A university robotics group studies how people and machines share rooms built for adults. It needs a full-size walking humanoid robot with a white outer skin, which can stand at a counter, take an everyday object from a person's hand and carry it. The group also shows it to visitors, so it must look finished. Students maintain it, and they must be able to reach its drives and electronics without cutting anything open.

It works indoors on level, dry floors at normal room temperature. It walks under the laboratory's overhead safety line, which hangs slack and catches it if it falls. An operator must be able to stop it both at the robot and from across the room, and a stop in mid-step must not throw it over at once. The research needs the forces and moments under each foot, and a view of the scene in depth. The robot is wheeled between rooms on its gantry with its arms hanging.

The maker is a small builder of special machines. It has milling, turning, sheet-metal work, welding, several kinds of 3D printing, painting and electronics assembly. Outside suppliers do casting, moulding, laminating, gear cutting, surface treatment and circuit boards, and standard components come from catalogues.

| Need | Target or limit |
|---|---|
| Yearly volume | 2 robots |
| Standing height | 1,800 mm ± 20 mm |
| Width, arms hanging | 850 mm at most |
| Mass, ready to walk | 80 kg at most |
| Driven axes | 40 |
| Load in each hand, arm held level | 2 kg |
| Reach, shoulder to fingertip | 700 mm at least |
| Supply | 48 V, carried on board |
| Running time | 1 h at 600 W average |
| Pull of the safety line, up to 30° off the upright | 4 kN |

The designer's answer:

**What standing on one leg costs**

1. **Loads.** I size the joints for my own mass estimate, about 85 kg, because the 80 kg limit looks hard to reach. It splits into 10.6 kg for each shin and foot, 8.7 kg for each thigh, 7.2 kg for each arm, 14.4 kg for pelvis and waist, and 18.2 kg for chest and head.
   - Hip roll on one foot: 9.81 × (47 kg × 0.115 m + 19.3 kg × 0.23 m) = 97 N m, or 101 N m with both hands loaded.
   - One knee bent 40°: the knee lies 129 mm off the line from hip to ankle, so 75 kg × 9.81 × 0.129 = 95 N m. Loaded hands make it 100 N m.
   - Squat on both legs to the ankle's 45° limit: 34 kg × 9.81 × 0.255 = 85 N m per knee, hands loaded.

2. **Spending 40 axes.** Each leg gets six, enough to place a foot in any position and direction within its range. The waist and neck get two each, each arm six and each hand six. That makes 28 larger drives and 12 small ones.

3. **Link lengths.** The axes stand at 140 mm (ankle), 500 (knee), 895 (hip), 1,193 (waist pitch) and 1,610 (neck tilt). The head's fins end 191 mm higher, at 1,801 mm.

**Fitting 95 N m inside a leg**

4. **Motor beside the reducer.** A 500 W motor with its encoder is 96 mm long and the strain-wave stack is 40 mm. In line they need 136 mm, but the leg's side plates stand 124 mm apart. A toothed belt lets the motor lie beside the reducer instead. The belt also doubles the ratio: 0.7 N m × 2 × 100 × 0.7 = 98 N m, with 30 % allowed for losses. Without that step it would be 49 N m, half of what the knee needs.

5. **Four reducer sizes.** Torque passes through the bolted faces by friction.

| Joint | Motor | Reducer | Rated / peak, N m |
|---|---|---|---|
| Hip pitch and roll, knee, waist pitch | 500 W | 25 | 95 / 160 |
| Ankle pitch | 200 W | 25 | 44 / 120 |
| Ankle roll | 150 W | 20 | 28 / 80 |
| Hip yaw; waist yaw | 150 W | 20 | 28 / 50; 28 / 60 |
| Shoulder pitch and roll | 150 W | 17 | 31 / 50 |
| Upper-arm yaw, elbow | 90 W | 14 | 14 / 25 |

   On size 25, sixteen M4 screws at 6.6 kN hold 16 × 660 N × 0.0385 m = 407 N m. Size 14 has only four M3 screws in its inner circle and holds 33 N m, a thin margin over 25, so its slip torque must be measured before release.

6. **Crossed axes at hip and ankle.** At the hip, two size 25 reducers, 110 mm across, would need 110 mm between their axes if stacked one above the other, and that length would come out of the leg. Instead, pitch and roll meet in one point inside a cross. The pitch reducer sits on its side and the roll reducer at its rear. A stub axle in a ball bearing supports each of these two joints opposite its reducer.

7. **The fork's corner.** Roll torque twists the fork's rear plate on its base. A corner block adds a second row of screws there. At the hip, twelve M5 screws at 10 kN, friction 0.1 and a mean radius of 30 mm hold 360 N m against a peak of 160.

**Plates for the bones, printed nylon for the skin**

8. **Frame.** At two robots a year a casting pattern for every link would serve four pieces a year at most. I mill flat plates and screw them into boxes: mainly 8 mm 7075 in the legs and 6 mm 6061 in the arms. An M5 thread in an 8 mm edge leaves 1.5 mm of metal on either side. Dowels locate the plates and friction carries the load.

9. **Skin.** Moulded or laminated shells need a tool for each shape. Sintered PA12, sanded and painted, needs none and allows the belt bulges and inner screw bosses. The large shells are 2.5 mm thick and split so that they come off the finished frame.

**Feet that measure**

10. **Sole.** A six-axis sensor sits between the ankle fork and a plate held by four pairs of rubber rings, which soften the landing. The 7075 sole plate is 296 × 170 × 9 mm: a 4 mm pocket for each pair over 5 mm of thread. At the ankle's peak the toe edge carries 120 / 0.19 = 630 N. With a 118 mm lever, and counting only the 102 mm of full depth at the front rings, the stress is 54 MPa.

**Arms within a doorway's width**

11. **Shoulders.** The caps measure 720 mm across. An 80 mm motor with encoder outside each would make 880 mm, over the limit, so the shoulder-pitch motors lie inside the chest.

12. **Arm torque.** The 2 kg load alone asks 2 × 9.81 × 0.68 = 13 N m of the shoulder and 7.5 N m of the elbow. With the arm's own weight I estimate 28 and 12 N m, against ratings of 31 and 14. A reach with both hands loaded and the trunk bowed by 20° asks an estimated 90 N m of the waist, rated 95; at the full 30° it asks about 100, which is too much to hold for long. The 20° case is too close to call until trunk and arms are weighed. The controller must then limit how far and how long it bows with loaded hands.

13. **Wrist, neck and hands.** Forearm roll, wrist and neck use 20 W planetary gearmotors. The load asks 2 × 9.81 × 0.1 = 2 N m of the wrist, plus the hand's weight, against 3 N m rated. Each digit has a self-locking worm motor, so a grip holds without current. Cords close the outer links and an elastic cord opens them.

**One cable into each leg**

14. **Drives near their motors.** With all drives in the trunk, five motor cables would fill 62 % of the hip's 14 mm bush and could hardly twist. I put 28 servo boards in the links or close by, so one 6 mm cable with power, logic supply and CAN enters each leg. Cables pass through hollow shafts and stub axles. At hip and ankle roll they hang in loops at least 25 mm longer than the range asks.

**Stopping something that cannot stand unpowered**

15. **Stop.** Cutting power at once would drop a robot in mid-step. The button on the back and the radio sender first tell the computer to halt the arms and set both feet down. A contactor cuts the drives after 2 s. The boards then short the windings, so the joints sink slowly. There are no brakes, so the safety line is part of the design.

16. **Tether ears.** Each 7075 shoulder plate ends in an ear with a 12 mm hole. With 5 kN on one ear at 30°, the 2.5 kN sideways part acts up to 19 mm above the deck on a 44 × 6 mm section. Bending and tension give about 200 MPa; 7075-T6 yields at about 500. The line also needs a 600 mm spreader bar, which is not part of the robot, to keep its two ends clear of the turning head.

**Making**

- Milled from both faces: frame plates, fork blocks, motor bridges and hand plates.
- Turned: input shafts in 42CrMo4; reducer caps, stub axles and spindles in 7075.
- Sintered PA12: shells, covers and finger links. Printed smoked resin: visor and crest window. Laser-cut rubber: soles.
- Four-layer boards: 56 a year.
- Bought: motors, reducers, bearings, belts, pulleys, foot and inertial sensors, two cameras, two computers, warning labels, and a 48 V, 15 Ah battery.
- Each frame is first screwed together bare on a mandrel. Its dowel holes are reamed through both plates, and the plates are marked as a set.

**Assembly and service**

1. Build each reducer with its shaft, bearings, seals and caps.
2. Join the waist to the pelvis deck, build the pelvis frame below it, and build the crosses with their reducers.
3. Build each leg upward from the foot. Fit each motor and tension its belt before tightening its screws, then try the leg shells on and join the leg to the pelvis.
4. Build the chest frame with its power units and computers; add neck and arms.
5. With the limb shells off, lay the cables. Solder and crimp their plugs only after threading them through the joints.
6. Fit the limb, pelvis and waist shells, switch panel, battery, chest shells and head. Stick the warning labels on the elbow and thigh shells. Test the stop circuit and store the encoder zeros.

The battery comes out to the front once the chest shell is off. The back shell comes off over the switches without pulling on a lead.

**Check against the brief**

| Target | Verdict |
|---|---|
| 2 a year | Met: no piece needs a mould or die of its own |
| Height 1,800 ± 20 mm | Met: 1,801 mm |
| Width 850 mm | Met: about 745 mm over the elbows, arms hanging 3° outward |
| Mass 80 kg | **Missed**: about 85 kg estimated. The parts in point 1 add up to 85.6 kg, so before release frame plates and shells must lose 5.6 kg and the weight of the missing hard stops, which costs stiffness. The lightened plates' strength and the finished robot's weight must then be checked |
| 40 axes | Met: 28 larger and 12 small drives |
| 2 kg per hand | To be tested: the estimates for shoulder and elbow lie within their ratings; the hand's weight on the wrist and the fingers' hold on 2 kg have still to be worked out |
| Reach 700 mm | Met: about 800 mm |
| 48 V on board | Met: 48 V battery in the chest |
| 1 h at 600 W | To be tested: 720 Wh gives 1.2 h on paper |
| Safety line 4 kN | To be tested: the ear is calculated for 5 kN; decks and screws need a pull test |
| Foot forces, depth view, two ways to stop | Fitted; to be tested |
| White skin, service without cutting | Met: the main shells are gloss white, except for the grey pelvis, and all shells unscrew; a few screws lie under taped-on trim |

Weak spots that stay open:

- Hip roll, and a bent knee with loaded hands, exceed their 95 N m rating for the time of a step. Each leg carries about half of a stride, so the root mean square is about 101 / √2 = 71 N m. For longer stands on one leg the motors' heating must be worked out and the time limited.
- The ankle's peak holds the full weight only 144 mm ahead of its axis, while the toe reaches 190 mm. The gait must keep the centre of pressure behind that line, or the ankle needs a stronger drive.
- The covers do not allow all joint ranges at once at hip, waist and neck; the combinations that touch must be mapped and locked out. There are no hard stops, so the controller must keep the limits. A drive fault could then crush a hand or tear a leg's only supply cable, so before release each of the 22 joints with a strain-wave reducer needs a fixed stop at both ends of its range. Where each stop fits between frame and covers, and what blow it must take, has still to be worked out. Stops do not protect a hand caught within the range, so a yellow label on the outside of each elbow and knee warns people to keep their hands off the joints while the drives are live. That is not enough beside people who hand it things: the squeeze at each gap must be worked out, and covers or current limits changed until it does no harm.
- Plates reamed as a set cannot be exchanged singly.

The model does not yet contain the changes needed before release: its frame plates and shells still have their full weight, it lacks the hard stops, and its covers and current limits are not yet matched to a harmless squeeze.

design.py (build123d, millimetres) builds the pieces and their assembly, and ends with product, the parts list, where each made piece names the folder of its shop programs. Part 1 of 5:

FILE: design.py
"""LOCH, an adult-size research humanoid with 40 driven axes.

x is toward its left, -y forward, z up. Limb pieces are drawn for the left side, round the centre of their link's joint.
"""

import math
from bisect import bisect
from collections import defaultdict, namedtuple
from contextlib import contextmanager, nullcontext
from functools import cache, partial
from itertools import accumulate

from build123d import *


# ---------------------------------------------------------------- axes
ANKLE_Z, SHIN, THIGH = 140, 360, 395
KNEE_Z = ANKLE_Z + SHIN
HIP_Z = KNEE_Z + THIGH
HIP_X = 115
WAIST_UP = 298  # waist pitch above the hips
SHOULDER_X, SHOULDER_Y, SHOULDER_UP = 285, -12, 227  # from the waist pitch axis
HEAD_UP = 417  # neck tilt from the waist pitch axis
UPPER_ARM, FOREARM, ELBOW_AHEAD = 300, 280, 25
ARM_OUT, ARM_BACK = 3, 1.5
HEAD_TURN = 8
FINGER_BEND, THUMB_SWING = 62, 15
X, Y, Z = Vector(1, 0, 0), Vector(0, 1, 0), Vector(0, 0, 1)


# ---------------------------------------------------------------- outlines and lofts
UPRIGHT = Plane((0, 0, 0), x_dir=(0, 0, 1), z_dir=(0, 1, 0))


def side(x):
    """Sketch plane with (y, z) coordinates; it extrudes toward +x."""
    return Plane((x, 0, 0), x_dir=(0, 1, 0), z_dir=(1, 0, 0))


def front(y):
    """Sketch plane with (x, z) coordinates; it extrudes toward -y."""
    return Plane((0, y, 0), x_dir=(1, 0, 0), z_dir=(0, -1, 0))


def level(z):
    """Sketch plane with (x, y) coordinates; it extrudes upward."""
    return Plane((0, 0, z))


def wrap(*posts):
    """The face inside a string drawn anticlockwise round posts (u, v, radius). No radius is a corner, a negative one a hollow."""
    posts = [(Vector(p[0], p[1]), p[2] if len(p) > 2 else 0) for p in posts]
    runs = []
    for (a, ra), (b, rb) in zip(posts, posts[1:] + posts[:1]):
        turn = math.atan2((b - a).Y, (b - a).X) - math.acos((ra - rb) / (b - a).length)
        out = Vector(math.cos(turn), math.sin(turn))
        runs.append((a + out * ra, b + out * rb, turn))
    edges = []
    for (centre, r), (_, arrive, before), (leave, reach, after) in zip(posts, runs[-1:] + runs, runs):
        if (leave - arrive).length > 1e-6:
            half = before + ((after - before) % math.tau if r > 0 else -((before - after) % math.tau)) / 2
            edges.append(Edge.make_three_point_arc(arrive, centre + Vector(math.cos(half), math.sin(half)) * r, leave))
        edges.append(Edge.make_line(leave, reach))
    return Face(Wire(edges))


def rounded(*corners):
    """The face inside corners (u, v, radius), listed anticlockwise; each is rounded by its radius."""
    points, posts = [Vector(c[0], c[1]) for c in corners], []
    for k, corner in enumerate(corners):
        r = corner[2] if len(corner) > 2 else 0
        back, on = (points[k - 1] - points[k]).normalized(), (points[(k + 1) % len(points)] - points[k]).normalized()
        centre = points[k] + (back + on) * (r / on.cross(back).length if r else 0)
        posts.append((centre.X, centre.Y, math.copysign(r, on.cross(back).Z)))
    return wrap(*posts)


def both(*half):
    """The posts of a symmetric outline, from those on its +u side, listed upward."""
    return [*half, *((-p[0], *p[1:]) for p in half[::-1] if p[0])]


def oblong(u0, u1, v0, v1, r=0):
    return wrap((u0 + r, v0 + r, r), (u1 - r, v0 + r, r), (u1 - r, v1 - r, r), (u0 + r, v1 - r, r))


def grown(posts, by):
    return [(u, v, r + by) for u, v, r in posts]


def prism(plane, face, depth):
    return Solid.extrude(plane * face, plane.z_dir * depth)


def block(x0, x1, y0, y1, z0, z1):
    return Solid.make_box(x1 - x0, y1 - y0, z1 - z0, Plane((x0, y0, z0)))


def rod(d, at, way, length):
    return Solid.make_cylinder(d / 2, length, Plane(Vector(at), z_dir=Vector(way)))


def section(x, y0, y1, z0, z1, n, mid):
    """A superellipse across X, widest at mid. n: 2 is an ellipse, 6 nearly square; (above, below) if they differ."""
    y, half, edges = (y0 + y1) / 2, (y1 - y0) / 2, []
    for high, power in zip((z1 - mid, z0 - mid), n):
        turns = [k * math.pi / 400 for k in range(401)]
        rise = [abs(math.sin(t)) ** (2 / power) if 0 < k < 400 else 0 for k, t in enumerate(turns)]
        fine = [Vector(x, y + half * math.copysign(abs(math.cos(t)) ** (2 / power), math.cos(t)), mid + high * r) for t, r in zip(turns, rise)]
        run = [0, *accumulate((b - a).length for a, b in zip(fine, fine[1:]))]
        spots = [(bisect(run, s := run[-1] * k / 12) - 1, s) for k in range(1, 12)]
        points = [fine[0], *(fine[i] + (fine[i + 1] - fine[i]) * ((s - run[i]) / (run[i + 1] - run[i])) for i, s in spots), fine[-1]]
        ways = [Vector(0, 0, way * high).normalized() * (run[-1] / 12) for way in (1, -1)]
        edges.append(Edge.make_spline(points, ways, parameters=list(range(13)), scale=False))
    return Wire(edges)


def closed(row, depth, how, power=2, apex=0):
    """Rows that close an end over depth: as a "dome" of that fullness over the apex, or "flat" with an edge of that radius."""
    x, y0, y1, z0, z1, n, mid = row
    y, out = apex, []
    for f in (0.12, 0.2, 0.3, 0.4, 0.5, 0.6, 0.7, 0.8, 0.87, 0.93, 0.97, 0.99, 0.998, 1):
        k, edge = (f, 0) if how == "dome" else (1, abs(depth) * (1 - f))
        out.append((x + depth * (1 - (1 - f ** power) ** (1 / power)), y + (y0 - y) * k + edge, y + (y1 - y) * k - edge, mid + (z0 - mid) * k + edge, mid + (z1 - mid) * k - edge, n, mid))
    return out


def even(rows, least=12):
    """Rows at even steps, on curves that pass through the given ones and never overshoot them."""
    flat = [(*r[:5], *(r[5] if isinstance(r[5], tuple) else (r[5], r[5])), r[6]) for r in rows]
    steps = [math.hypot(b[0] - a[0], max(abs(v - u) for u, v in zip(a[1:5], b[1:5]))) for a, b in zip(flat, flat[1:])]
    rates = [[(v - u) / h for u, v in zip(a, b)] for a, b, h in zip(flat, flat[1:], steps)]
    slopes = [rates[0], *([2 * p * q / (p + q) if p * q > 0 else 0 for p, q in zip(a, b)] for a, b in zip(rates, rates[1:])), rates[-1]]
    out, count = [], min(max(round(sum(steps) / 16), least), 30)
    for i in range(count):
        s, k = i * sum(steps) / (count - 1), 0
        while k < len(steps) - 1 and s > steps[k]:
            s, k = s - steps[k], k + 1
        t, h = s / steps[k], steps[k]
        r = [(1 + 2 * t) * (1 - t) ** 2 * a + t * (1 - t) ** 2 * h * p + t * t * (3 - 2 * t) * b + t * t * (t - 1) * h * q for a, b, p, q in zip(flat[k], flat[k + 1], slopes[k], slopes[k + 1])]
        out.append((*r[:5], (r[5], r[6]), r[7]))
    return out


@cache
def body(rows, wall=0, top=None):
    """A smooth upright solid through rows (z, x0, x1, y0, y1, n, widest y), or the room inside a wall (a negative wall grows it).
    top: (depth, "dome" or "flat") closes it. A room runs 1 past an open end."""
    rows = even([(*r[:6], r[6] if len(r) > 6 else 0) for r in (rows[:-1] + tuple(closed((*rows[-1], 0)[:7], -top[0], *top[1:])[::-1]) if top else rows)])
    if wall:
        inner = []
        for k, row in enumerate(rows):
            a, b = rows[max(k - 1, 0)], rows[min(k + 1, len(rows) - 1)]
            inward = (b[1] - a[1] + a[2] - b[2] + b[3] - a[3] + a[4] - b[4]) / 4
            lean = math.atan2(inward, b[0] - a[0])
            inner.append((row[0] - wall * math.sin(lean), *(row[i] + wall * math.cos(lean) * (1 if i % 2 else -1) for i in range(1, 5)), *row[5:]))
        inner[0] = (rows[0][0] - 1, *inner[0][1:])
        rows = inner if top else inner[:-1] + [(rows[-1][0] + 1, *inner[-1][1:])]
    return Solid.make_loft([UPRIGHT * section(*r) for r in rows])


def pod(plane, posts, steps, wall=0):
    """A bulge lofted from an outline, or the room in it. steps: (height above the plane, growth of the outline); the last is its flat face."""
    way, last = math.copysign(1, steps[-1][0] - steps[0][0]), len(steps) - 1
    rows = [(h - way * wall * (k / last) ** 2 - way * bool(wall) * (k == 0), *4 * [g - wall], 2, 0) for k, (h, g) in enumerate(steps)]
    return Solid.make_loft([plane.offset(h) * wrap(*grown(posts, g)).outer_wire() for h, g, *_ in even(rows, 7)])


# ---------------------------------------------------------------- the list of pieces
MAKERS, PIECES = {}, {}
AL7075, AL6061 = "aluminium 7075-T6", "aluminium 6061-T6"
BLACK, CLEAR = "black anodised aluminium", "anodised aluminium"
WHITE, GREY, DARK = "#eceeee gloss paint", "#535c5e gloss paint", "#141516 gloss paint"
SMOKED = "#07090a gloss plastic"


def piece(name, **entry):
    """Enters a piece's function in the list of pieces."""
    def enter(maker):
        MAKERS[name], PIECES[name] = cache(maker), entry
        return MAKERS[name]
    return enter


def made(name, material, finish, **more):
    return piece(name, folder=name.lower().replace(" ", "_"), material=material, finish=finish, **more)


def mirrored(maker):
    with BuildPart() as twin:
        add(maker())
        mirror(about=Plane.YZ, mode=Mode.REPLACE)
    return twin.part


def handed(name, material, finish):
    """Enters a left piece and its mirror image."""
    def enter(maker):
        left = made("Left " + name, material, finish)(maker)
        made("Right " + name, material, finish)(partial(mirrored, left))
        return left
    return enter


def cut(*tools):
    add([t for tool in tools for t in (tool if isinstance(tool, list) else [tool])], mode=Mode.SUBTRACT)


def pierced(outline, *windows):
    return Face(outline.outer_wire(), [w.outer_wire() for w in windows])


def disc(d, u=0, v=0):
    return Face(Wire.make_circle(d / 2, Plane((u, v, 0))))


def turned(*corners, ease=0.4):
    """A half section (radius, z), listed anticlockwise, with its outside corners chamfered."""
    points, out = [Vector(*c) for c in corners], []
    for k, here in enumerate(points):
        back, on = (points[k - 1] - here).normalized(), (points[(k + 1) % len(points)] - here).normalized()
        out += [here + back * ease, here + on * ease] if ease and here.X and on.cross(back).Z > 0.99 else [here]
    return Plane.XZ * Face(Wire.make_polygon(out))


def ring(inner, outer, z0, z1, ease=0.3):
    return turned((inner / 2, z0), (outer / 2, z0), (outer / 2, z1), (inner / 2, z1), ease=ease)


def seat_bore(d, z0, z1, lead=0.4):
    """A seat through a plate, with a lead-in at both ends."""
    return Solid.revolve(turned((0, z0), (d / 2 + lead, z0), (d / 2, z0 + lead), (d / 2, z1 - lead), (d / 2 + lead, z1), (0, z1), ease=0), 360, Axis.Z)


def spaced(count, start=0):
    return [start + 360 * k / count for k in range(count)]


def on_circle(angles, d, z=0):
    return [Vector(d / 2, 0, z).rotate(Axis.Z, angle) for angle in angles]


def circle_of(count, d, start=0, z=0):
    return on_circle(spaced(count, start), d, z)


# ---------------------------------------------------------------- screws and dowels
Metric = namedtuple("Metric", "pitch clear head key")
METRIC = {2: Metric(0.4, 2.4, 3.8, 1.5), 3: Metric(0.5, 3.4, 5.5, 2.5), 4: Metric(0.7, 4.5, 7, 3), 5: Metric(0.8, 5.5, 8.5, 4), 6: Metric(1, 6.6, 10, 5), 8: Metric(1.25, 9, 13, 6)}
STANDARD = {"Cap screw": "ISO4762", "Countersunk screw": "ISO10642", "Button screw": "ISO7380", "Set screw": "ISO4026"}
CLASS = {"Cap screw": " 12.9"}  # property class, where the joint holds by friction
# Each frame is first screwed together bare, with its bores in line on a mandrel. The dowel holes in the edges are then drilled and reamed through the plates across them, which are marked as a set
REAM = 0.02  # dowel holes are so much under size in the edge of a plate, and over size in the plate across it
Fix = namedtuple("Fix", "kind d length grip at way through")


def screws(d, length, grip, way, points, kind="Cap screw", through=0):
    """Screws with their heads at the points and their shanks along way. grip: the clear length; through: a thin plate, tapped right through."""
    return [Fix(kind, d, length, grip, Vector(p), Vector(way), through) for p in points]


def butt(thickness, way, points, pins=(), kind="Cap screw"):
    """Screws and dowels that hold a plate of that thickness on the edge of another. M5 cap screws are tightened to 9 N m (10 kN), M4 to 4 N m."""
    d, length, pin = (5, 20, 4) if thickness > 6 else (4, 16, 3)
    return screws(d, length, thickness, way, points, kind) + screws(pin, 4 * pin, thickness, way, pins, "Dowel")


def carried(fixes, place):
    place = place.location if isinstance(place, Plane) else place
    return [f._replace(at=(place * Pos(f.at)).position, way=(place * Pos(f.way)).position - place.position) for f in fixes]


def opposite(fixes, flip=(-1, 1, 1)):
    return [f._replace(at=Vector(*(a * b for a, b in zip(f.at, flip))), way=Vector(*(a * b for a, b in zip(f.way, flip)))) for f in fixes]


def holes(*groups):
    """The holes for screws and dowels: clear through the grip, then tapped or reamed, and ending in the drill's point."""
    tools = []
    for f in (f for group in groups for f in group):
        if f.kind == "Dowel":
            steps, core, deep = [((f.d + REAM) / 2, 0), ((f.d + REAM) / 2, f.grip), ((f.d - REAM) / 2, f.grip)], (f.d - 0.2) / 2, f.length + 0.5
        else:
            m = METRIC[f.d]
            steps, core, deep = [(m.clear / 2, 0), (m.clear / 2, f.grip), (f.d / 2, f.grip)], (f.d - m.pitch) / 2, f.length + 2 * m.pitch
            if f.kind == "Countersunk screw":
                steps[:1] = [(1.12 * f.d + 0.1, 0), (m.clear / 2, 1.12 * f.d + 0.1 - m.clear / 2)]
        r = steps[-1][0]
        steps += [(r, f.grip + f.through), (0, f.grip + f.through)] if f.through else [(r, deep), (core, deep), (core, deep + 1.5), (0, deep + 1.5 + 0.6 * core)]
        tools.append(Plane(f.at, z_dir=f.way) * Solid.revolve(turned((0, 0), *steps, ease=0), 360, Axis.Z))
    return tools


def threads(d, depth, way, points):
    """Tapped holes of a bought unit."""
    return [{"male": False, "d": d, "pitch": METRIC[d].pitch, "from": list(Vector(p)), "to": list(Vector(p) + Vector(way) * depth)} for p in points]


def tapped(listed):
    return [rod(t["d"], t["from"], Vector(t["to"]) - Vector(t["from"]), (Vector(t["to"]) - Vector(t["from"])).length) for t in listed]


def make_screw(kind, d, length):
    m, r, tip = METRIC[d], d / 2, [(0, -length), (0.4 * d, -length), (d / 2, 0.1 * d - length)]
    head = {"Cap screw": [(r, 0), (m.head / 2, 0), (m.head / 2, 0.9 * d), (m.head / 2 - 0.1 * d, d), (0, d)],
            "Button screw": [(r, 0), (0.95 * d, 0), (0.95 * d, 0.08 * d), (0.8 * d, 0.3 * d), (0.4 * d, 0.55 * d), (0, 0.55 * d)],
            "Countersunk screw": [(r, -0.62 * d), (1.12 * d, 0), (0, 0)], "Set screw": [(r, 0), (0, 0)]}[kind]
    with BuildPart() as screw:
        revolve(turned(*tip, *head, ease=0), Axis.Z)
        with BuildSketch(level(head[-1][1])):
            RegularPolygon((m.key if kind == "Cap screw" else 0.55 * d) / 2, 6, major_radius=False)
        extrude(amount=-0.42 * d, mode=Mode.SUBTRACT)
    return screw.part


def make_dowel(d, length):
    with BuildPart() as dowel:
        revolve(ring(0, d, 0, length, 0.1 * d), Axis.Z)
    return dowel.part


def standard(kind, d, length):
    """The name of a standard screw or dowel, which is entered in the list at its first use. Every step shakes the screws, so all are locked."""
    name = f"Dowel {d}x{length}" if kind == "Dowel" else f"{kind} M{d}x{length}, thread lock"
    if name not in PIECES and kind == "Dowel":
        piece(name, bought=f"hardened dowel pin {d} x {length}, ISO 8734", material="steel")(partial(make_dowel, d, length))
    elif name not in PIECES:
        piece(name, bought=f"{STANDARD[kind]} M{d}x{length}{CLASS.get(kind, '')}")(partial(make_screw, kind, d, length))
    return name


# ---------------------------------------------------------------- main drives: motor, belt and strain-wave set
# In a drive's own frame z = 0 is the face of the motor's plate. The belt lies above that plate, the reducer below, the motor toward +x.
THICK, THIN = 8, 6  # plates of legs and trunk; of arms and neck
CAP, BOSS, SPIGOT = 3, 5.5, 1.5  # the caps' flanges, their pilots in the plates, and the pilot in the flexspline
PLAY, END_PLAY = 0.04, 0.3  # off every pilot; of an input shaft between its caps
TIGHT, SLIP = 0.01, 0.01  # on the journals of the ball bearings (k6) and on their seats (H7): only the inner rings are pressed
Shaft = namedtuple("Shaft", "journal bore sleeve bearing bearing_d bearing_w seal seal_w pilot")
S20, S17, S12 = Shaft(20, 17, 16, "6804", 32, 7, 26, 4, 40), Shaft(17, 14, 13, "6803", 26, 5, 23, 3, 36), Shaft(12, 10.2, 9.5, "6801", 21, 5, 19, 3, 30)
SLEEVE_WALL, SLEEVE_SEAT, SLEEVE_PLAY = 0.5, 8, 0.03
# Hat-type strain-wave sets with a crossed roller bearing, SHG-2SO. stack: over both caps. Their faces get liquid gasket.
# The torque passes by friction. Every hole of both catalogue bolt circles takes a screw of class 12.9, tightened to 4.5 N m (M4, 6.6 kN) or 2 N m (M3, 3.8 kN),
# on size 17 to 1.5 N m. At a friction of 0.1 the weaker circle then holds 400, 185 and 120 N m, more than twice the peak torque.
# Size 14 has room for every second screw, and holds 33 N m against its peak of 25; only the holes in use are drawn
Gear = namedtuple("Gear", "size hat hat_circle hat_holes spline spline_circle spline_holes cup stack teeth_w rim screw spline_length hat_length plate shaft grams")
G25 = Gear(25, 110, 102, spaced(12), 85, 77, spaced(16, 11.25), 63.5, 40, 10, 4, 4, 30, 35, THICK, S17, 1310)
G20 = Gear(20, 90, 84, spaced(12, 15), 70, 62, spaced(16, 11.25), 50.8, 35, 8, 3, 3, 25, 30, THICK, S20, 810)
G17 = Gear(17, 80, 74, spaced(12), 60, 54, [a for a in spaced(20) if a % 90], 43.2, 33, 7, 3, 3, 20, 30, THIN, S17, 570)
G14 = Gear(14, 70, 64, spaced(4, 45), 50, 44, spaced(2, 30) + spaced(2, 150), 35.6, 30, 6, 3, 3, 20, 25, THIN, S12, 410)
RATIO = 100
GENERATOR_SEAT = 2.5  # over the journal's diameter: its end is the shoulder of the bearing on the pulley's side
Motor = namedtuple("Motor", "watts torque d length circle screw grip grams")  # torque: lasting, N m; grip: of its four screws
M500, M200 = Motor(500, 0.7, 50, 80, 40, 4, 8, 900), Motor(200, 0.32, 40, 76, 32, 3, 4, 520)
M150, M90 = Motor(150, 0.27, 40, 64, 32, 3, 4, 440), Motor(90, 0.14, 40, 42, 32, 3, 4, 290)
MOTOR_SHAFT, MOTOR_PILOT, ENCODER_L, TENSION = 8, 14, 16, 1.5  # TENSION: travel of a motor or its bridge, each way
KEY_W, KEY_TOP, KEYWAY_TOP = 3, 5.2, 5.4  # parallel key 3 x 3, DIN 6885, in the shaft of every motor and gearmotor; the tops from the axis
BELT_PITCH, BELT_W, PINION_TEETH = 3, 9, 24  # GT3 3M; the knee's peak pulls it with 100 N
HUB_L, TEETH_L, PINION_HUB, PINION_FLANGE = 7, 10, 18, 25  # all pulleys stand 0.5 above their plate
BRIDGE_LEG, BRIDGE_SPAN, WASHER_T = 2 * (0.5 + HUB_L) + TEETH_L, 27, 1  # a motor that faces its plate stands on a bridge
Drive = namedtuple("Drive", "gear motor teeth belt plane bridged rated peak speed lean", defaults=[0])  # lean: of the belt from +x, degrees


def pitch_r(teeth):
    return teeth * BELT_PITCH / math.tau


def tip_r(teeth):
    return pitch_r(teeth) - 0.38


def centres(drive):
    """From the joint's axis to the motor's, for the drive's belt."""
    straight = drive.belt - math.pi * (pitch_r(drive.teeth) + pitch_r(PINION_TEETH))
    return round((straight + math.sqrt(straight ** 2 - 8 * (pitch_r(drive.teeth) - pitch_r(PINION_TEETH)) ** 2)) / 4, 1)


def spline_fix(gear):
    return screws(gear.screw, gear.spline_length, gear.plate + CAP + gear.teeth_w, -Z, on_circle(gear.spline_holes, gear.spline_circle, gear.plate))


def ring_face(gear):
    """The free face of the crossed roller bearing's outer ring."""
    return -CAP - gear.teeth_w - 1


def hat_fix(gear):
    """Through outer ring, hat and cap into the driven plate."""
    return screws(gear.screw, gear.hat_length, gear.stack + ring_face(gear), -Z, on_circle(gear.hat_holes, gear.hat_circle, ring_face(gear)), through=gear.plate)


def clear_holes(fixes):
    return [rod(METRIC[f.d].clear, f.at, f.way, f.grip) for f in fixes]


def motor_place(drive):
    """The motor's face in the drive's frame."""
    place = Rot(0, 0, drive.lean) * Pos(centres(drive), 0, 0)
    return place * Pos(0, 0, drive.gear.plate + BRIDGE_LEG + THIN) * Rot(180, 0, 0) if drive.bridged else place


def motor_fix(motor, thickness):
    """The heads stand clear of the pinion's flanges and of both runs of the belt, so a straight key reaches them with the belt tight."""
    return screws(motor.screw, thickness + motor.grip, thickness, -Z, circle_of(4, motor.circle, 0, thickness))


def motor_slots(motor, thickness):
    spots = [(f.at, METRIC[f.d].clear) for f in motor_fix(motor, thickness)] + [(Vector(), MOTOR_PILOT + 0.2)]
    return [prism(Plane.XY, wrap((p.X - TENSION, p.Y, w / 2), (p.X + TENSION, p.Y, w / 2)), thickness) for p, w in spots]


def bridge_fix(thickness=THIN):
    """In the motor's frame: beside the motor, through large washers and the bridge's legs into the plate."""
    return screws(4, 40, WASHER_T + THIN + BRIDGE_LEG, Z, [(0, way * BRIDGE_SPAN, -WASHER_T) for way in (1, -1)], through=thickness)


def spline_seat(drive, at=Pos()):
    """What the motor's plate needs: pilot bore, bolt circle, a hole for the home switch, and the motor's slots or its bridge's threads."""
    gear = drive.gear
    tools = [seat_bore(gear.shaft.pilot, 0, gear.plate), rod(SWITCH_D + 0.1, (gear.hat_circle / 2, 0, 0), Z, gear.plate), *clear_holes(spline_fix(gear))]
    tools += [motor_place(drive) * t for t in (holes(bridge_fix(gear.plate)) if drive.bridged else motor_slots(drive.motor, gear.plate))]
    return [at * drive.plane.location * t for t in tools]


def hat_seat(drive, at=Pos()):
    gear = drive.gear
    return [at * drive.plane.location * t for t in (seat_bore(gear.shaft.pilot, -gear.stack - gear.plate, -gear.stack), *holes(hat_fix(gear)))]


def ring_threads(gear):
    """The tapped holes in the crossed roller bearing's inner ring."""
    return threads(gear.screw, 11.5, -Z, [f.at + f.way * f.grip for f in spline_fix(gear)])


def make_circular_spline(gear):
    with BuildPart() as spline:
        revolve(ring(gear.cup + 0.2, gear.spline, -CAP - gear.teeth_w, -CAP), Axis.Z)  # teeth left out
        cut(clear_holes(spline_fix(gear)))
    return spline.part


def make_flexspline(gear):
    r, low, sheet = gear.cup / 2, CAP - gear.stack, 0.6
    top, bore = low + gear.rim, gear.hat / 2 - 8
    with BuildPart() as flexspline:
        revolve(turned((bore, low), (gear.hat / 2, low), (gear.hat / 2, top), (r + 1, top), (r, top + 1), (r, -CAP - 1), (r - sheet, -CAP - 1),
                       (r - sheet, top + 0.7), (r + 0.7, top - sheet), (bore, top - sheet), ease=0), Axis.Z)
        cut(clear_holes(hat_fix(gear)))
    return flexspline.part


def make_wave_generator(gear):
    r, bore, low, high = gear.cup / 2 - 0.7, (gear.shaft.journal + GENERATOR_SEAT) / 2, -CAP - gear.teeth_w, -CAP - 1
    with BuildPart() as generator:
        revolve(turned((bore, low), (bore + 3, low), (bore + 3, low + 2), (r - 5, low + 2), (r - 5, low), (r, low), (r, high), (bore, high), ease=0.3), Axis.Z)  # drawn round
    return generator.part


def make_roller_ring(gear, outer):
    low, high, r = CAP + gear.rim - gear.stack, -CAP - gear.teeth_w, gear.spline / 2 + 1.5 + 0.1 * outer
    mid = (low + high - 1) / 2
    race = [(r, mid - 1.8), (r + 1.8, mid), (r, mid + 1.8)]
    with BuildPart() as bearing:
        if outer:
            revolve(turned((r, low), (gear.hat / 2, low), (gear.hat / 2, ring_face(gear)), (r, ring_face(gear)), *race[::-1], ease=0.3), Axis.Z)
        else:
            revolve(turned((gear.cup / 2 + 1.5, low + 1), (r, low + 1), *race, (r, high), (gear.cup / 2 + 1.5, high), ease=0.3), Axis.Z)
        cut(clear_holes(hat_fix(gear)) if outer else tapped(ring_threads(gear)))
    return bearing.part


def spline_boss(shaft):
    return max(BOSS, shaft.bearing_w + shaft.seal_w - CAP)


def make_spline_cap(gear):
    """Centres the circular spline in the motor's plate; holds an input bearing and a lip seal."""
    s, lip, seat = gear.shaft, gear.spline / 2, (gear.shaft.bearing_d + SLIP) / 2
    with BuildPart() as cap:
        revolve(turned((seat, -CAP), (lip + PLAY / 2, -CAP), (lip + PLAY / 2, -CAP - 2), (lip + 2, -CAP - 2), (lip + 2, 0), ((s.pilot - PLAY) / 2, 0),
                       ((s.pilot - PLAY) / 2, spline_boss(s)), (s.seal / 2, spline_boss(s)), (s.seal / 2, s.bearing_w - CAP), (seat, s.bearing_w - CAP)), Axis.Z)
        cut(clear_holes(spline_fix(gear)))
    return cap.part


def far_seal_z(gear):
    """The face of the hat cap's seal toward the grease."""
    return -gear.stack - BOSS + SLEEVE_SEAT + gear.shaft.seal_w


def far_bearing_z(gear):
    return far_seal_z(gear) + END_PLAY


def make_hat_cap(gear):
    """Centres the flexspline in the driven plate. Its neck holds the other input bearing, the other lip seal, and the cable sleeve if there is one."""
    s, low, spigot = gear.shaft, -gear.stack, gear.hat / 2 - 8 - PLAY / 2
    seat, bore, neck = (s.bearing_d + SLIP) / 2, (s.sleeve + SLEEVE_PLAY) / 2, s.bearing_d / 2 + 3
    floor, shoulder, top = far_seal_z(gear) - s.seal_w, far_seal_z(gear), far_bearing_z(gear) + s.bearing_w
    with BuildPart() as cap:
        revolve(turned((bore, low - BOSS), ((s.pilot - PLAY) / 2, low - BOSS), ((s.pilot - PLAY) / 2, low), (gear.hat / 2, low), (gear.hat / 2, low + CAP), (spigot, low + CAP),
                       (spigot, low + CAP + SPIGOT), (neck, low + CAP + SPIGOT), (neck, top), (seat, top), (seat, shoulder), (s.seal / 2, shoulder), (s.seal / 2, floor), (bore, floor)), Axis.Z)
        cut(clear_holes(hat_fix(gear)))
    return cap.part


def shaft_top(gear):
    return gear.plate + 0.5 + HUB_L + TEETH_L


def make_input_shaft(gear):
    """The solid wave generator is pressed on, 0.03 tight, and both bearings, each against a shoulder; the pulley is clamped on."""
    s, top = gear.shaft, shaft_top(gear)
    r, slip, seat = (s.journal + TIGHT) / 2, (s.journal - 0.02) / 2, (s.journal + GENERATOR_SEAT + 0.03) / 2
    low, collar, shoulder, boss = far_seal_z(gear) - s.seal_w + 0.8, far_bearing_z(gear) + s.bearing_w, -CAP - gear.teeth_w, spline_boss(s)
    with BuildPart() as shaft:
        revolve(turned((s.bore / 2, low), (r, low), (r, collar), (r + 1.4, collar), (r + 1.4, shoulder - 3), (seat + 1.2, shoulder - 3), (seat + 1.2, shoulder), (seat, shoulder),
                       (seat, -CAP), (r, -CAP), (r, boss - 1), (slip, boss), (slip, top), (s.bore / 2, top), ease=0.2), Axis.Z)
    return shaft.part


def sleeve_length(gear):
    return gear.stack + BOSS + shaft_top(gear) + 1


def make_cable_sleeve(gear):
    """Keeps the cables off the input shaft, which spins round them. It is bonded in the hat cap; 200 N on its free end would bend it to the shaft."""
    d, low = gear.shaft.sleeve, -gear.stack - BOSS
    with BuildPart() as sleeve:
        revolve(ring(d - 2 * SLEEVE_WALL, d, low, low + sleeve_length(gear), 0.1), Axis.Z)
    return sleeve.part


def make_bearing_ring(bore, d, width, outer, flange=None):
    """The balls are drawn as a ridge on the outer ring, which runs in the inner ring's groove"""
    r, mid = bore / 2 + 0.16 * (d - bore) + 0.03 * outer, width / 2
    race = [(r, mid - 0.6), (r - 0.6, mid), (r, mid + 0.6)]
    corners = [(r, 0), (d / 2, 0), (d / 2, width), (r, width), *race[::-1]] if outer else [(bore / 2, 0), (r, 0), *race, (r, width), (bore / 2, width)]
    with BuildPart() as bearing:
        revolve(turned(*corners, ease=0.3), Axis.Z)
        if outer and flange:
            revolve(ring(d - 1, flange[0], 0, flange[1], 0), Axis.Z)
    return bearing.part


def make_lip_seal(shaft):
    r, out = shaft.journal / 2, shaft.seal / 2
    with BuildPart() as seal:
        revolve(turned((r, 0.4), (r + 0.6, 0.4), (r + 1.2, 2), (out - 0.8, 2), (out - 0.8, 0), (out, 0), (out, shaft.seal_w), (r + 0.7, shaft.seal_w), (r, 1.2), ease=0), Axis.Z)
    return seal.part


def key(z0, z1):
    return block(0, KEY_TOP, 0.01 - KEY_W / 2, KEY_W / 2 - 0.01, z0, z1)


def keyway(z0, z1):
    return block(0, KEYWAY_TOP, -KEY_W / 2, KEY_W / 2, z0, z1)


def toothed(teeth):
    with BuildSketch(level(HUB_L)) as wheel:
        Circle(tip_r(teeth))
        with PolarLocations(tip_r(teeth) - 0.25, teeth):
            Circle(0.95, mode=Mode.SUBTRACT)
    return wheel.sketch


PINION_THREAD = threads(3, PINION_HUB / 2 - KEY_TOP, -X, [(PINION_HUB / 2, 0, HUB_L / 2)])
PINION_FIX = screws(3, 4, 0, -X, [(KEY_TOP + 4, 0, HUB_L / 2)], "Set screw")  # on the key


@piece("Pinion", bought=f"toothed pulley GT3 3M, {PINION_TEETH} teeth, bore {MOTOR_SHAFT} with keyway", material="aluminium", threads=PINION_THREAD)
def make_pinion():
    with BuildPart() as pinion:
        extrude(disc(PINION_HUB), HUB_L)
        extrude(toothed(PINION_TEETH), TEETH_L)
        for z in (HUB_L - 1, HUB_L + TEETH_L):
            extrude(level(z) * disc(PINION_FLANGE), 1)
        cut(rod(MOTOR_SHAFT, (0, 0, 0), Z, 20), keyway(0, 20), tapped(PINION_THREAD))
    return pinion.part


SLIT, CLAMP_WALL = 0.8, 7.5


def clamp_fix(bore):
    """Draws the slit of a pulley's hub shut."""
    return screws(3, 10, 4 + SLIT / 2, X, [(-4, bore / 2 + 2.5, (HUB_L - SLIT) / 2)])


def clamp_thread(bore):
    return threads(3, 9, X, [f.at + f.way * f.grip for f in clamp_fix(bore)])


def make_pulley(teeth, bore):
    head = clamp_fix(bore)[0].at
    with BuildPart() as pulley:
        extrude(disc(bore + 2 * CLAMP_WALL), HUB_L)
        cut(block(-30, 30, 0, 30, HUB_L - SLIT, HUB_L), block(-SLIT / 2, SLIT / 2, 0, 30, 0, HUB_L), block(-30, head.X, head.Y - 3, 30, 0, HUB_L))
        extrude(toothed(teeth), TEETH_L)
        cut(rod(bore, (0, 0, 0), Z, 20), clear_holes(clamp_fix(bore)), tapped(clamp_thread(bore)))
    return pulley.part


def make_belt(drive):
    posts = [(0, 0, tip_r(drive.teeth)), (centres(drive), 0, tip_r(PINION_TEETH))]
    with BuildPart() as belt:
        extrude(pierced(wrap(*grown(posts, 1.25)), wrap(*grown(posts, 0.02))), BELT_W)  # teeth left out
    return belt.part


def motor_threads(motor):
    return threads(motor.screw, motor.grip + 1.5, -Z, circle_of(4, motor.circle))


def make_motor_stator(motor):
    r, room, bore = motor.d / 2, 0.28 * motor.d + 0.4, MOTOR_SHAFT / 2 + 0.03
    with BuildPart() as stator:
        revolve(turned((bore, -motor.length), (r, -motor.length), (r, 0), (MOTOR_PILOT / 2, 0), (MOTOR_PILOT / 2, 2), (bore, 2), (bore, -8), (room, -8),
                       (room, 7 - motor.length), (bore, 7 - motor.length), ease=0.5), Axis.Z)
        cut(tapped(motor_threads(motor)))
    return stator.part


def make_motor_rotor(motor):
    r, magnet, end = MOTOR_SHAFT / 2, 0.28 * motor.d, -motor.length - 5
    with BuildPart() as rotor:
        revolve(turned((0, end), (r, end), (r, 7.1 - motor.length), (magnet, 7.1 - motor.length), (magnet, -8.1), (r, -8.1), (r, 25), (0, 25), ease=0.5), Axis.Z)
        add(key(8, 22))
    return rotor.part


def make_motor_encoder(motor):
    low = -motor.length - ENCODER_L
    with BuildPart() as encoder:
        revolve(turned((0, low), (14, low), (14, -motor.length), (5, -motor.length), (5, -motor.length - 6), (0, -motor.length - 6), ease=0.8), Axis.Z)
    return encoder.part


@made("Motor bridge", AL6061, BLACK)
def make_motor_bridge():
    """The motor is screwed to it on the bench. Its legs slide on their wide holes to tension the belt."""
    r, inner, outer = M150.d / 2, BRIDGE_SPAN - 6, BRIDGE_SPAN + 6
    with BuildPart() as bridge:
        extrude(rounded(*both((10, -outer, 3), (r, -10, 4), (r, 10, 4), (10, outer, 3))), THIN + BRIDGE_LEG)
        cut(block(-30, 30, -inner, inner, THIN, 40), seat_bore(MOTOR_PILOT + 0.1, 0, THIN), clear_holes(motor_fix(M150, THIN)))
        cut([rod(METRIC[f.d].clear + 2 * TENSION, f.at, f.way, f.grip) for f in bridge_fix()])
    return bridge.part


@piece("Large washer", bought="large washer 4.3 x 12 x 1, ISO 7093", material="stainless steel")
def make_large_washer():
    with BuildPart() as washer:
        revolve(ring(4.3, 12, 0, WASHER_T, 0), Axis.Z)
    return washer.part


SWITCH_D, SWITCH_L, SWITCH_GAP = 4, 15, 0.5  # it senses the heads of the hat's screws as they pass


@piece("Home switch", bought=f"inductive proximity switch {SWITCH_D} x {SWITCH_L}, 12 V, NPN open collector", material="stainless steel", grams=2)
def make_home_switch():
    with BuildPart() as switch:
        revolve(ring(0, SWITCH_D, 0, SWITCH_L), Axis.Z)
    return switch.part


def enter_bearing(name, bought, bore, d, width, flange=None):
    for outer, part in enumerate(("inner", "outer")):
        piece(f"Bearing {name} {part} ring", bought=bought, material="steel")(partial(make_bearing_ring, bore, d, width, outer, flange))


for g in (G25, G20, G17, G14):
    unit = dict(bought=f"strain wave reducer SHG-{g.size}-{RATIO}-2SO, {RATIO}:1, with crossed roller bearing and solid wave generator bored to {g.shaft.journal + GENERATOR_SEAT}", material="steel")
    piece(f"Circular spline {g.size}", grams=round(0.14 * g.grams), **unit)(partial(make_circular_spline, g))
    piece(f"Flexspline {g.size}", grams=round(0.09 * g.grams), **unit)(partial(make_flexspline, g))
    piece(f"Wave generator {g.size}", grams=round(0.075 * g.grams), **unit)(partial(make_wave_generator, g))
    piece(f"Crossed roller bearing {g.size} inner ring", grams=round(0.29 * g.grams), threads=ring_threads(g), **unit)(partial(make_roller_ring, g, 0))
    piece(f"Crossed roller bearing {g.size} outer ring", grams=round(0.405 * g.grams), finish="blackened steel", **unit)(partial(make_roller_ring, g, 1))
    made(f"Spline cap {g.size}", AL7075, BLACK)(partial(make_spline_cap, g))
    made(f"Hat cap {g.size}", AL7075, BLACK)(partial(make_hat_cap, g))
    made(f"Input shaft {g.size}", "alloy steel 42CrMo4", "steel")(partial(make_input_shaft, g))
for g in (G20, G17, G14):
    tube = f"ground stainless tube {g.shaft.sleeve} x {SLEEVE_WALL}, {sleeve_length(g):g} long, with rounded ends"
    piece(f"Cable sleeve {g.size}", bought=tube, material="stainless steel")(partial(make_cable_sleeve, g))
for s in (S20, S17, S12):
    enter_bearing(s.bearing, f"sealed ball bearing {s.bearing}-2RS {s.journal}x{s.bearing_d}x{s.bearing_w}", s.journal, s.bearing_d, s.bearing_w)
    piece(f"Lip seal {s.journal}", bought=f"lip seal G {s.journal}x{s.seal}x{s.seal_w}", material="rubber NBR", finish="black rubber")(partial(make_lip_seal, s))
for m in (M500, M200, M150, M90):
    unit = dict(bought=f"brushless motor 48 V {m.watts} W, {m.torque} N m, {m.d} mm, with keyed shaft, thermistor and batteryless multi-turn absolute encoder")
    piece(f"Motor {m.watts} W stator", grams=round(0.68 * m.grams), material="steel", finish="stainless steel", threads=motor_threads(m), **unit)(partial(make_motor_stator, m))
    piece(f"Motor {m.watts} W rotor", grams=round(0.32 * m.grams), material="steel", **unit)(partial(make_motor_rotor, m))
    piece(f"Motor {m.watts} W encoder", grams=20, material="PA6", finish="black plastic", **unit)(partial(make_motor_encoder, m))
for teeth, bore in ((48, S17.journal), (36, S20.journal), (36, S12.journal)):
    wheel = f"toothed pulley GT3 3M, {teeth} teeth, bore {bore}, with clamp hub"
    piece(f"Pulley {teeth}T bore {bore}", bought=wheel, material="aluminium", threads=clamp_thread(bore))(partial(make_pulley, teeth, bore))

# Opposite each reducer a hollow stub axle runs in a flanged ball bearing. In its frame z = 0 is the inner face of the bearing's plate.
Stub = namedtuple("Stub", "name journal bore bearing d width flange gap plate")
LEG_STUB, ARM_STUB = Stub("Leg", 20, 16, "F6804", 32, 7, (35, 1.5), 8, THICK), Stub("Arm", 15, 12, "F6802", 24, 5, (26, 1.1), 12, THIN)
BUSH_L, FLANGE_GAP = 20, 0.2  # FLANGE_GAP: between the bearing's flange and its plate, so that the reducer alone sets the joint along its axis


def bearing_seat(stub, plane):
    return plane * seat_bore(stub.d + SLIP, 0, stub.plate)


def axle_seat(stub, plane):
    return plane * seat_bore(stub.journal, -stub.gap - stub.plate, -stub.gap)


def make_stub_axle(stub):
    """Pressed into its cheek, 0.03 tight. The bearing's inner ring is pressed on up to the shoulder."""
    r, low, shoulder = stub.journal / 2, -stub.gap - stub.plate, -stub.flange[1] - FLANGE_GAP
    with BuildPart() as axle:
        revolve(turned((stub.bore / 2, low), (r + 0.015, low), (r + 0.015, -stub.gap), (r + 4, -stub.gap), (r + 4, shoulder - 1.3), (r + 1.3, shoulder - 1.3), (r + 1.3, shoulder),
                       (r + TIGHT / 2, shoulder), (r + TIGHT / 2, shoulder + stub.width), (stub.bore / 2, shoulder + stub.width)), Axis.Z)
    return axle.part


def make_cable_bush(stub):
    """Lines a stub axle that cables pass."""
    low = 0.8 - stub.gap - stub.plate
    with BuildPart() as bush:
        revolve(ring(stub.bore - 2, stub.bore + 0.04, low, low + BUSH_L), Axis.Z)
    return bush.part


for s in (LEG_STUB, ARM_STUB):
    made(f"{s.name} stub axle", AL7075, CLEAR)(partial(make_stub_axle, s))
    piece(f"{s.name} cable bush", bought=f"plastic sleeve bush {s.bore - 2} x {s.bore} x {BUSH_L}", material="PA6", finish="grey plastic")(partial(make_cable_bush, s))
    enter_bearing(s.bearing, f"flanged ball bearing {s.bearing}-2RS {s.journal}x{s.d}x{s.width}", s.journal, s.d, s.width, s.flange)

# Across a leg: the inner faces of its side plates, and the two cheeks of the link between them
SIDE = 62
CHEEK, FAR_CHEEK = SIDE - G25.stack - THICK, -SIDE + LEG_STUB.gap
CROSS = 57  # from the centre of a cross to its front and rear plates
FORK_FRONT, FORK_DROP = CROSS + THICK + LEG_STUB.gap, 80
ANKLE_REAR, HIP_REAR = CROSS + THICK + G20.stack, CROSS + THICK + G25.stack
DECK_UP = 180  # the pelvis deck above the hips
YOKE, YOKE_BASE = 60, -80  # the inner faces of the shoulder yoke's plates; its base, from the roll axis
ARM_DROP, ELBOW_SIDE, ELBOW_LEAN = 120, 40, 22  # the yaw plate below the shoulder; the elbow's plates; its motor leans back, degrees
YAW_DROP = FORK_DROP + THICK + G20.stack
PITCHING = Plane((SIDE, 0, 0), Z, X)
FAR_SIDE, NOSE = Plane((-SIDE, 0, 0), Z, -X), Plane((0, -FORK_FRONT, 0), Z, -Y)  # the stub axles of pitch and roll joints
SHOULDER_FAR, ELBOW_FAR = Plane((0, -YOKE, 0), Z, -Y), Plane((-ELBOW_SIDE, 0, 0), Z, -X)
# Rated torque is no more than 0.7 of the motor's times the ratio. On one foot the hip's roll holds 96 N m (68 as the root mean square of a stride), and a knee that is bent by 40 degrees 95
# The speeds are the highest, at light load; at its rated torque the knee turns 200 degrees a second
#                     set, motor, pulley, belt, frame at the joint's centre, bridged, rated and peak N m, degrees a second
ANKLE_PITCH = Drive(G25, M200, 48, 375, PITCHING, False, 44, 120, 230)
ANKLE_ROLL = Drive(G20, M150, 36, 255, Plane((0, ANKLE_REAR, 0), Z, Y), False, 28, 80, 170)
KNEE = Drive(G25, M500, 48, 375, PITCHING, False, 95, 160, 285)
HIP_YAW = Drive(G20, M150, 36, 195, Plane((0, 0, -YAW_DROP), Y, -Z), True, 28, 50, 230)
HIP_ROLL = Drive(G25, M500, 48, 285, Plane((0, HIP_REAR, 0), Z, Y), False, 95, 160, 170)
HIP_PITCH = Drive(G25, M500, 48, 408, PITCHING, False, 95, 160, 230, lean=8)  # forward, out of the way of the roll motor
WAIST_YAW = Drive(G20, M150, 36, 195, Plane((0, 0, DECK_UP + THICK - WAIST_UP), Y, -Z), True, 28, 60, 115)
WAIST_PITCH = Drive(G25, M500, 48, 375, PITCHING, False, 95, 160, 85)
SHOULDER_PITCH = Drive(G17, M150, 48, 225, Plane((YOKE_BASE - G17.stack, 0, 0), Y, -X), True, 31, 50, 145)
SHOULDER_ROLL = Drive(G17, M150, 48, 246, Plane((0, YOKE, 0), Z - X, Y), False, 31, 50, 145)
ARM_YAW = Drive(G14, M90, 36, 180, Plane((0, 0, -ARM_DROP - THIN), -X, Z), True, 14, 25, 170)
ELBOW = Drive(G14, M90, 36, 255, Plane((ELBOW_SIDE, 0, 0), Z.rotate(Axis.X, -ELBOW_LEAN), X), False, 14, 25, 170)
for d in (ANKLE_ROLL, KNEE, HIP_YAW, HIP_ROLL, HIP_PITCH, SHOULDER_PITCH, SHOULDER_ROLL, ARM_YAW):
    piece(f"Belt 3M {d.belt}", bought=f"toothed belt GT3 {d.belt}-3M-{BELT_W}, 3 mm pitch", material="rubber CR", finish="black rubber")(partial(make_belt, d))

# ---------------------------------------------------------------- servo boards, one for each of the 28 larger motors
BOARD_W, BOARD_L, BOARD_T, BOARD_R, BOARD_INSET = 56, 76, 1.6, 2, 4
BOARD_HOLES = [(i * (BOARD_W / 2 - BOARD_INSET), j * (BOARD_L / 2 - BOARD_INSET)) for i in (1, -1) for j in (1, -1)]
SOCKETS = {"in": (-10.2, 33, 16), "out": (10.2, 33, 16), "motor": (0, -10, 10)}  # the middle of each power socket's mouth, above the board: XT60 and MR30


@made("Servo board", "FR4", "green")
def make_servo_board():
    with BuildPart() as board:
        extrude(pierced(oblong(-BOARD_W / 2, BOARD_W / 2, -BOARD_L / 2, BOARD_L / 2, BOARD_R), *(disc(3.2, *p) for p in BOARD_HOLES)), BOARD_T)
    return board.part


def board_fix(thickness):
    return screws(3, 6, BOARD_T, -Z, [(*p, BOARD_T) for p in BOARD_HOLES], through=thickness)


def board_seats(planes, thickness):
    """A pocket under each board that leaves a pad at each corner."""
    w, l, pad = BOARD_W / 2 + 0.5, BOARD_L / 2 + 0.5, 2 * BOARD_INSET
    pocket = rounded(*both((w - pad, -l, 3.5), (w - pad, pad - l, 3.5), (w, pad - l, 3.5), (w, l - pad, 3.5), (w - pad, l - pad, 3.5), (w - pad, l, 3.5)))
    return [plane.location * t for plane in planes for t in (prism(Plane.XY, pocket, 2.5 - thickness), *holes(board_fix(thickness)))]


# ---------------------------------------------------------------- ankle and hip crosses, round the joint's centre
MID_CHEEK, MID_FAR = CHEEK + THICK / 2, FAR_CHEEK + THICK / 2
CROSS_REAR_FIX = butt(THICK, -Y, [(x, CROSS + THICK, way * z) for x, z in ((MID_CHEEK, 19), (MID_FAR, 17)) for way in (1, -1)],
                      [(MID_CHEEK, CROSS + THICK, 33), (MID_CHEEK, CROSS + THICK, -33)], "Countersunk screw")
CROSS_FRONT_FIX = butt(THICK, Y, [(x, -CROSS - THICK, z) for x in (MID_CHEEK, MID_FAR) for z in (17, -17)], [(x, -CROSS - THICK, 8) for x in (MID_CHEEK, MID_FAR)])
HAT_R = G25.hat / 2 + 1


@made("Cross side plate", AL7075, BLACK)
def make_cross_side_plate():
    with BuildPart() as plate:
        extrude(side(CHEEK) * rounded((-CROSS, -34), (-24, -HAT_R, 30), (36, -HAT_R, 30), (CROSS, -38), (CROSS, 38), (36, HAT_R, 30), (-24, HAT_R, 30), (-CROSS, 34)), THICK)
        cut(hat_seat(KNEE), holes(CROSS_REAR_FIX, CROSS_FRONT_FIX))
    return plate.part


@made("Cross far plate", AL7075, BLACK)
def make_cross_far_plate():
    with BuildPart() as plate:
        extrude(side(FAR_CHEEK) * pierced(oblong(-CROSS, CROSS, -21, 21), disc(18, -29), disc(18, 29)), THICK)
        cut(axle_seat(LEG_STUB, FAR_SIDE), holes(CROSS_REAR_FIX, CROSS_FRONT_FIX))
        extrude(side(FAR_CHEEK) * disc(16, CROSS + 6), THICK, mode=Mode.SUBTRACT)  # for the tip of one of the hip reducer's screws
    return plate.part


@made("Cross front plate", AL7075, BLACK)
def make_cross_front_plate():
    with BuildPart() as plate:
        extrude(front(-CROSS) * pierced(oblong(FAR_CHEEK - 2, CHEEK + THICK + 2, -23, 23, 4), disc(22, -30)), THICK)
        cut(axle_seat(LEG_STUB, NOSE), holes(CROSS_FRONT_FIX))
    return plate.part


def make_cross_rear_plate(drive):
    with BuildPart() as plate:
        extrude(front(CROSS + THICK) * wrap((0, 0, drive.gear.hat / 2 + 1), (MID_FAR, 17, 8), (MID_FAR, -17, 8)), THICK)
        cut(hat_seat(drive), holes(CROSS_REAR_FIX))
    return plate.part


made("Ankle cross rear plate", AL7075, BLACK)(partial(make_cross_rear_plate, ANKLE_ROLL))
made("Hip cross rear plate", AL7075, BLACK)(partial(make_cross_rear_plate, HIP_ROLL))

# ---------------------------------------------------------------- the forks that roll on the crosses
FORK_BASE_Z, FORK_HALF = -FORK_DROP - THICK, 32
FORK_FRONT_OUTLINE = (0, 0, 36), (-28, FORK_BASE_Z + 3, 4), (28, FORK_BASE_Z + 3, 4)
FORK_FRONT_FIX = butt(THICK, Y, [(x, -FORK_FRONT - THICK, FORK_BASE_Z + 4) for x in (24, -24)], [(0, -FORK_FRONT - THICK, FORK_BASE_Z + 4)])
COVER_SEAT = 3.5  # of the shells, under their screws
RING_D = 60  # the ring of six screws in the hip's front cover


def cover_fix(way, points, through=THICK, d=4, length=8):
    """Button screws that hold a shell on the frame at the points."""
    seat = COVER_SEAT + length - 8
    return screws(d, length, seat, way, [Vector(p) - way * seat for p in points], "Button screw", through)


HIP_FRONT_FIX = cover_fix(Y, [(p.X, -FORK_FRONT - THICK, p.Y) for p in circle_of(6, RING_D, 30)], d=3, length=16)
ANKLE_BOSS_FIX = cover_fix(Y, [f.at + f.way * f.grip for f in HIP_FRONT_FIX[:3:2]], d=3)
INSTEP_FIX = cover_fix(Y, [(x, -FORK_FRONT - THICK, -58) for x in (24, -24)], d=3)


# The roll torque twists a fork's rear plate on the end of its base. A block in that corner, set flush with the base, takes a second row of screws
# At a friction of 0.1 the two rows hold 360 N m at the hip and 180 at the ankle, more than twice the peak; the dowels only locate
Tail = namedtuple("Tail", "rear half")
ANKLE_TAIL, HIP_TAIL = Tail(ANKLE_REAR, FORK_HALF + 2), Tail(HIP_REAR, 52)
CORNER_T, CORNER_H, CORNER_PITCH = 22, 23, 16


def tail_xs(tail, first):
    return [k * x for x in range(first, tail.half - 5, CORNER_PITCH) for k in (1, -1)]


def fork_rear_fix(tail):
    y, low, high = tail.rear + THICK, FORK_BASE_Z + 4, CORNER_H - FORK_DROP - 6
    return (butt(THICK, -Y, [(x, y, low) for x in tail_xs(tail, 12)], [(x, y, low) for x in tail_xs(tail, 20)[-2:]])
            + screws(5, 20, THICK, -Y, [(x, y, high) for x in tail_xs(tail, 12)], through=CORNER_T))


def corner_fix(tail):
    return butt(THICK, Z, [(x, tail.rear - CORNER_T + 6, FORK_BASE_Z) for x in tail_xs(tail, 20)])


def make_fork_block(tail):
    with BuildPart() as corner:
        extrude(front(tail.rear) * oblong(-tail.half, tail.half, -FORK_DROP, CORNER_H - FORK_DROP, 1), CORNER_T)
        cut(holes(fork_rear_fix(tail), corner_fix(tail)))
    return corner.part


made("Ankle fork block", AL7075, BLACK)(partial(make_fork_block, ANKLE_TAIL))
made("Hip fork block", AL7075, BLACK)(partial(make_fork_block, HIP_TAIL))


def guard_fix(drive):
    """In the drive's frame: between the runs of the ankle's belt, outside those of the hip's."""
    return cover_fix(-Z, [(u, v, THICK) for u, v in (((60, 22), (60, -22)) if drive is HIP_ROLL else ((24, 0), (54, 0)))], d=3)


def lobe_r(drive):
    """Of a plate round its motor."""
    return drive.motor.d / 2 + 3

@made("Fork front plate", AL7075, BLACK)
def make_fork_front_plate():
    with BuildPart() as plate:
        extrude(front(-FORK_FRONT) * pierced(wrap(*FORK_FRONT_OUTLINE), oblong(-15, 15, -72, -42, 6)), THICK)
        cut(bearing_seat(LEG_STUB, NOSE), holes(FORK_FRONT_FIX, HIP_FRONT_FIX, INSTEP_FIX))
    return plate.part


def make_fork_rear_plate(drive, tail):
    r, foot = drive.gear.spline / 2 + 1, tail.half - 4
    with BuildPart() as plate:
        outline = wrap((0, centres(drive), lobe_r(drive)), (0, 0, r), (-foot, FORK_BASE_Z + 3, 4), (foot, FORK_BASE_Z + 3, 4), (0, 0, r))
        extrude(front(tail.rear + THICK) * outline, THICK)
        lead_holes = [drive.plane * rod(4.5, (57, v, 0), Z, THICK) for v in (10, -10)]  # for the home switch
        cut(spline_seat(drive), lead_holes, holes(fork_rear_fix(tail), carried(guard_fix(drive), drive.plane)))
    return plate.part


made("Ankle fork rear plate", AL7075, BLACK)(partial(make_fork_rear_plate, ANKLE_ROLL, ANKLE_TAIL))
made("Hip fork rear plate", AL7075, BLACK)(partial(make_fork_rear_plate, HIP_ROLL, HIP_TAIL))

# ---------------------------------------------------------------- foot, round the ankle's centre
FOOT_HALF, TOE, HEEL = 85, -190, 106
SOLE_T, SOLE_PLATE_T, SENSOR_D, SENSOR_H, SENSOR_CIRCLE = 3, 9, 90, 30, 60
SOLE_TOP = -ANKLE_Z + SOLE_T + SOLE_PLATE_T
SENSOR_Z = FORK_BASE_Z - SENSOR_H
# The sensor's plate lies between four pairs of rubber rings, which are bolted through and only ever pressed. The ankle's peak squeezes one by 1.1
MOUNT_D, MOUNT_H, MOUNT_NECK, MOUNT_SLEEVE, REBOUND_H, MOUNT_WASHER = 30, 8, 14, 8, 4, 2
MOUNT_Z, MOUNT_TOP = SENSOR_Z - THIN - MOUNT_H, MOUNT_H + THIN + REBOUND_H  # the floor of its pocket; the washer above that
MOUNTS = [(x, y) for x in (56, -56) for y in (76, -72)]
MOUNT_FIX = screws(5, 25, MOUNT_TOP + MOUNT_WASHER, -Z, [(*p, MOUNT_Z + MOUNT_TOP + MOUNT_WASHER) for p in MOUNTS], through=MOUNT_Z + ANKLE_Z - SOLE_T)
SENSOR_LOW_FIX = screws(6, 16, THIN, Z, circle_of(6, SENSOR_CIRCLE, 0, SENSOR_Z - THIN), "Countersunk screw", 1)
SENSOR_TOP_FIX = screws(6, 16, THICK, -Z, circle_of(6, SENSOR_CIRCLE, 30, -FORK_DROP), "Countersunk screw")
SENSOR_PILOT = 30
FOOT_COVER_FIX = cover_fix(-Z, [(x, 2, SOLE_TOP) for x in (64, -64)], SOLE_PLATE_T)
TOE_BAR_FIX = cover_fix(-Z, [(x, -120, SOLE_TOP) for x in (56, -56)], SOLE_PLATE_T)
TOE_CAP_FIX = cover_fix(-Z, [(x, -160, SOLE_TOP) for x in (56, -56)], SOLE_PLATE_T)
SENSOR_THREADS = threads(6, 12, Z, circle_of(6, SENSOR_CIRCLE)) + threads(6, 10, -Z, circle_of(6, SENSOR_CIRCLE, 30, SENSOR_H))


@made("Sole", "rubber NR", "black rubber")
def make_sole():
    with BuildPart() as sole:
        extrude(oblong(1 - FOOT_HALF, FOOT_HALF - 1, TOE + 1, HEEL - 1, 11), SOLE_T)
    return sole.part


@made("Sole plate", AL7075, BLACK)
def make_sole_plate():
    with BuildPart() as plate:
        window = oblong(-34, 34, 0, 92, 10)  # only toward the heel, where it is bent least
        extrude(level(SOLE_TOP) * pierced(oblong(-FOOT_HALF, FOOT_HALF, TOE, HEEL, 12), window), -SOLE_PLATE_T)
        cut([prism(level(MOUNT_Z), oblong(x - 17, x + 17, y - 17, y + 17, 12), MOUNT_H) for x, y in MOUNTS])
        cut(holes(MOUNT_FIX, FOOT_COVER_FIX, TOE_BAR_FIX, TOE_CAP_FIX))
    return plate.part


MOUNT = f"two-piece rubber mount {MOUNT_D} x {MOUNT_H}, 70 Shore A, with flanged steel sleeve"


@piece("Rubber mount", bought=MOUNT, material="rubber NR", finish="black rubber", grams=7)
def make_rubber_mount():
    with BuildPart() as mount:
        revolve(ring(MOUNT_SLEEVE, MOUNT_D, 0, MOUNT_H, 0.8), Axis.Z)
        revolve(ring(MOUNT_SLEEVE, MOUNT_NECK, 1, MOUNT_H + THIN), Axis.Z)
    return mount.part


@piece("Rebound ring", bought=MOUNT, material="rubber NR", finish="black rubber", grams=3)
def make_rebound_ring():
    with BuildPart() as rebound:
        revolve(ring(MOUNT_SLEEVE, MOUNT_D, MOUNT_H + THIN, MOUNT_TOP, 0.8), Axis.Z)
    return rebound.part
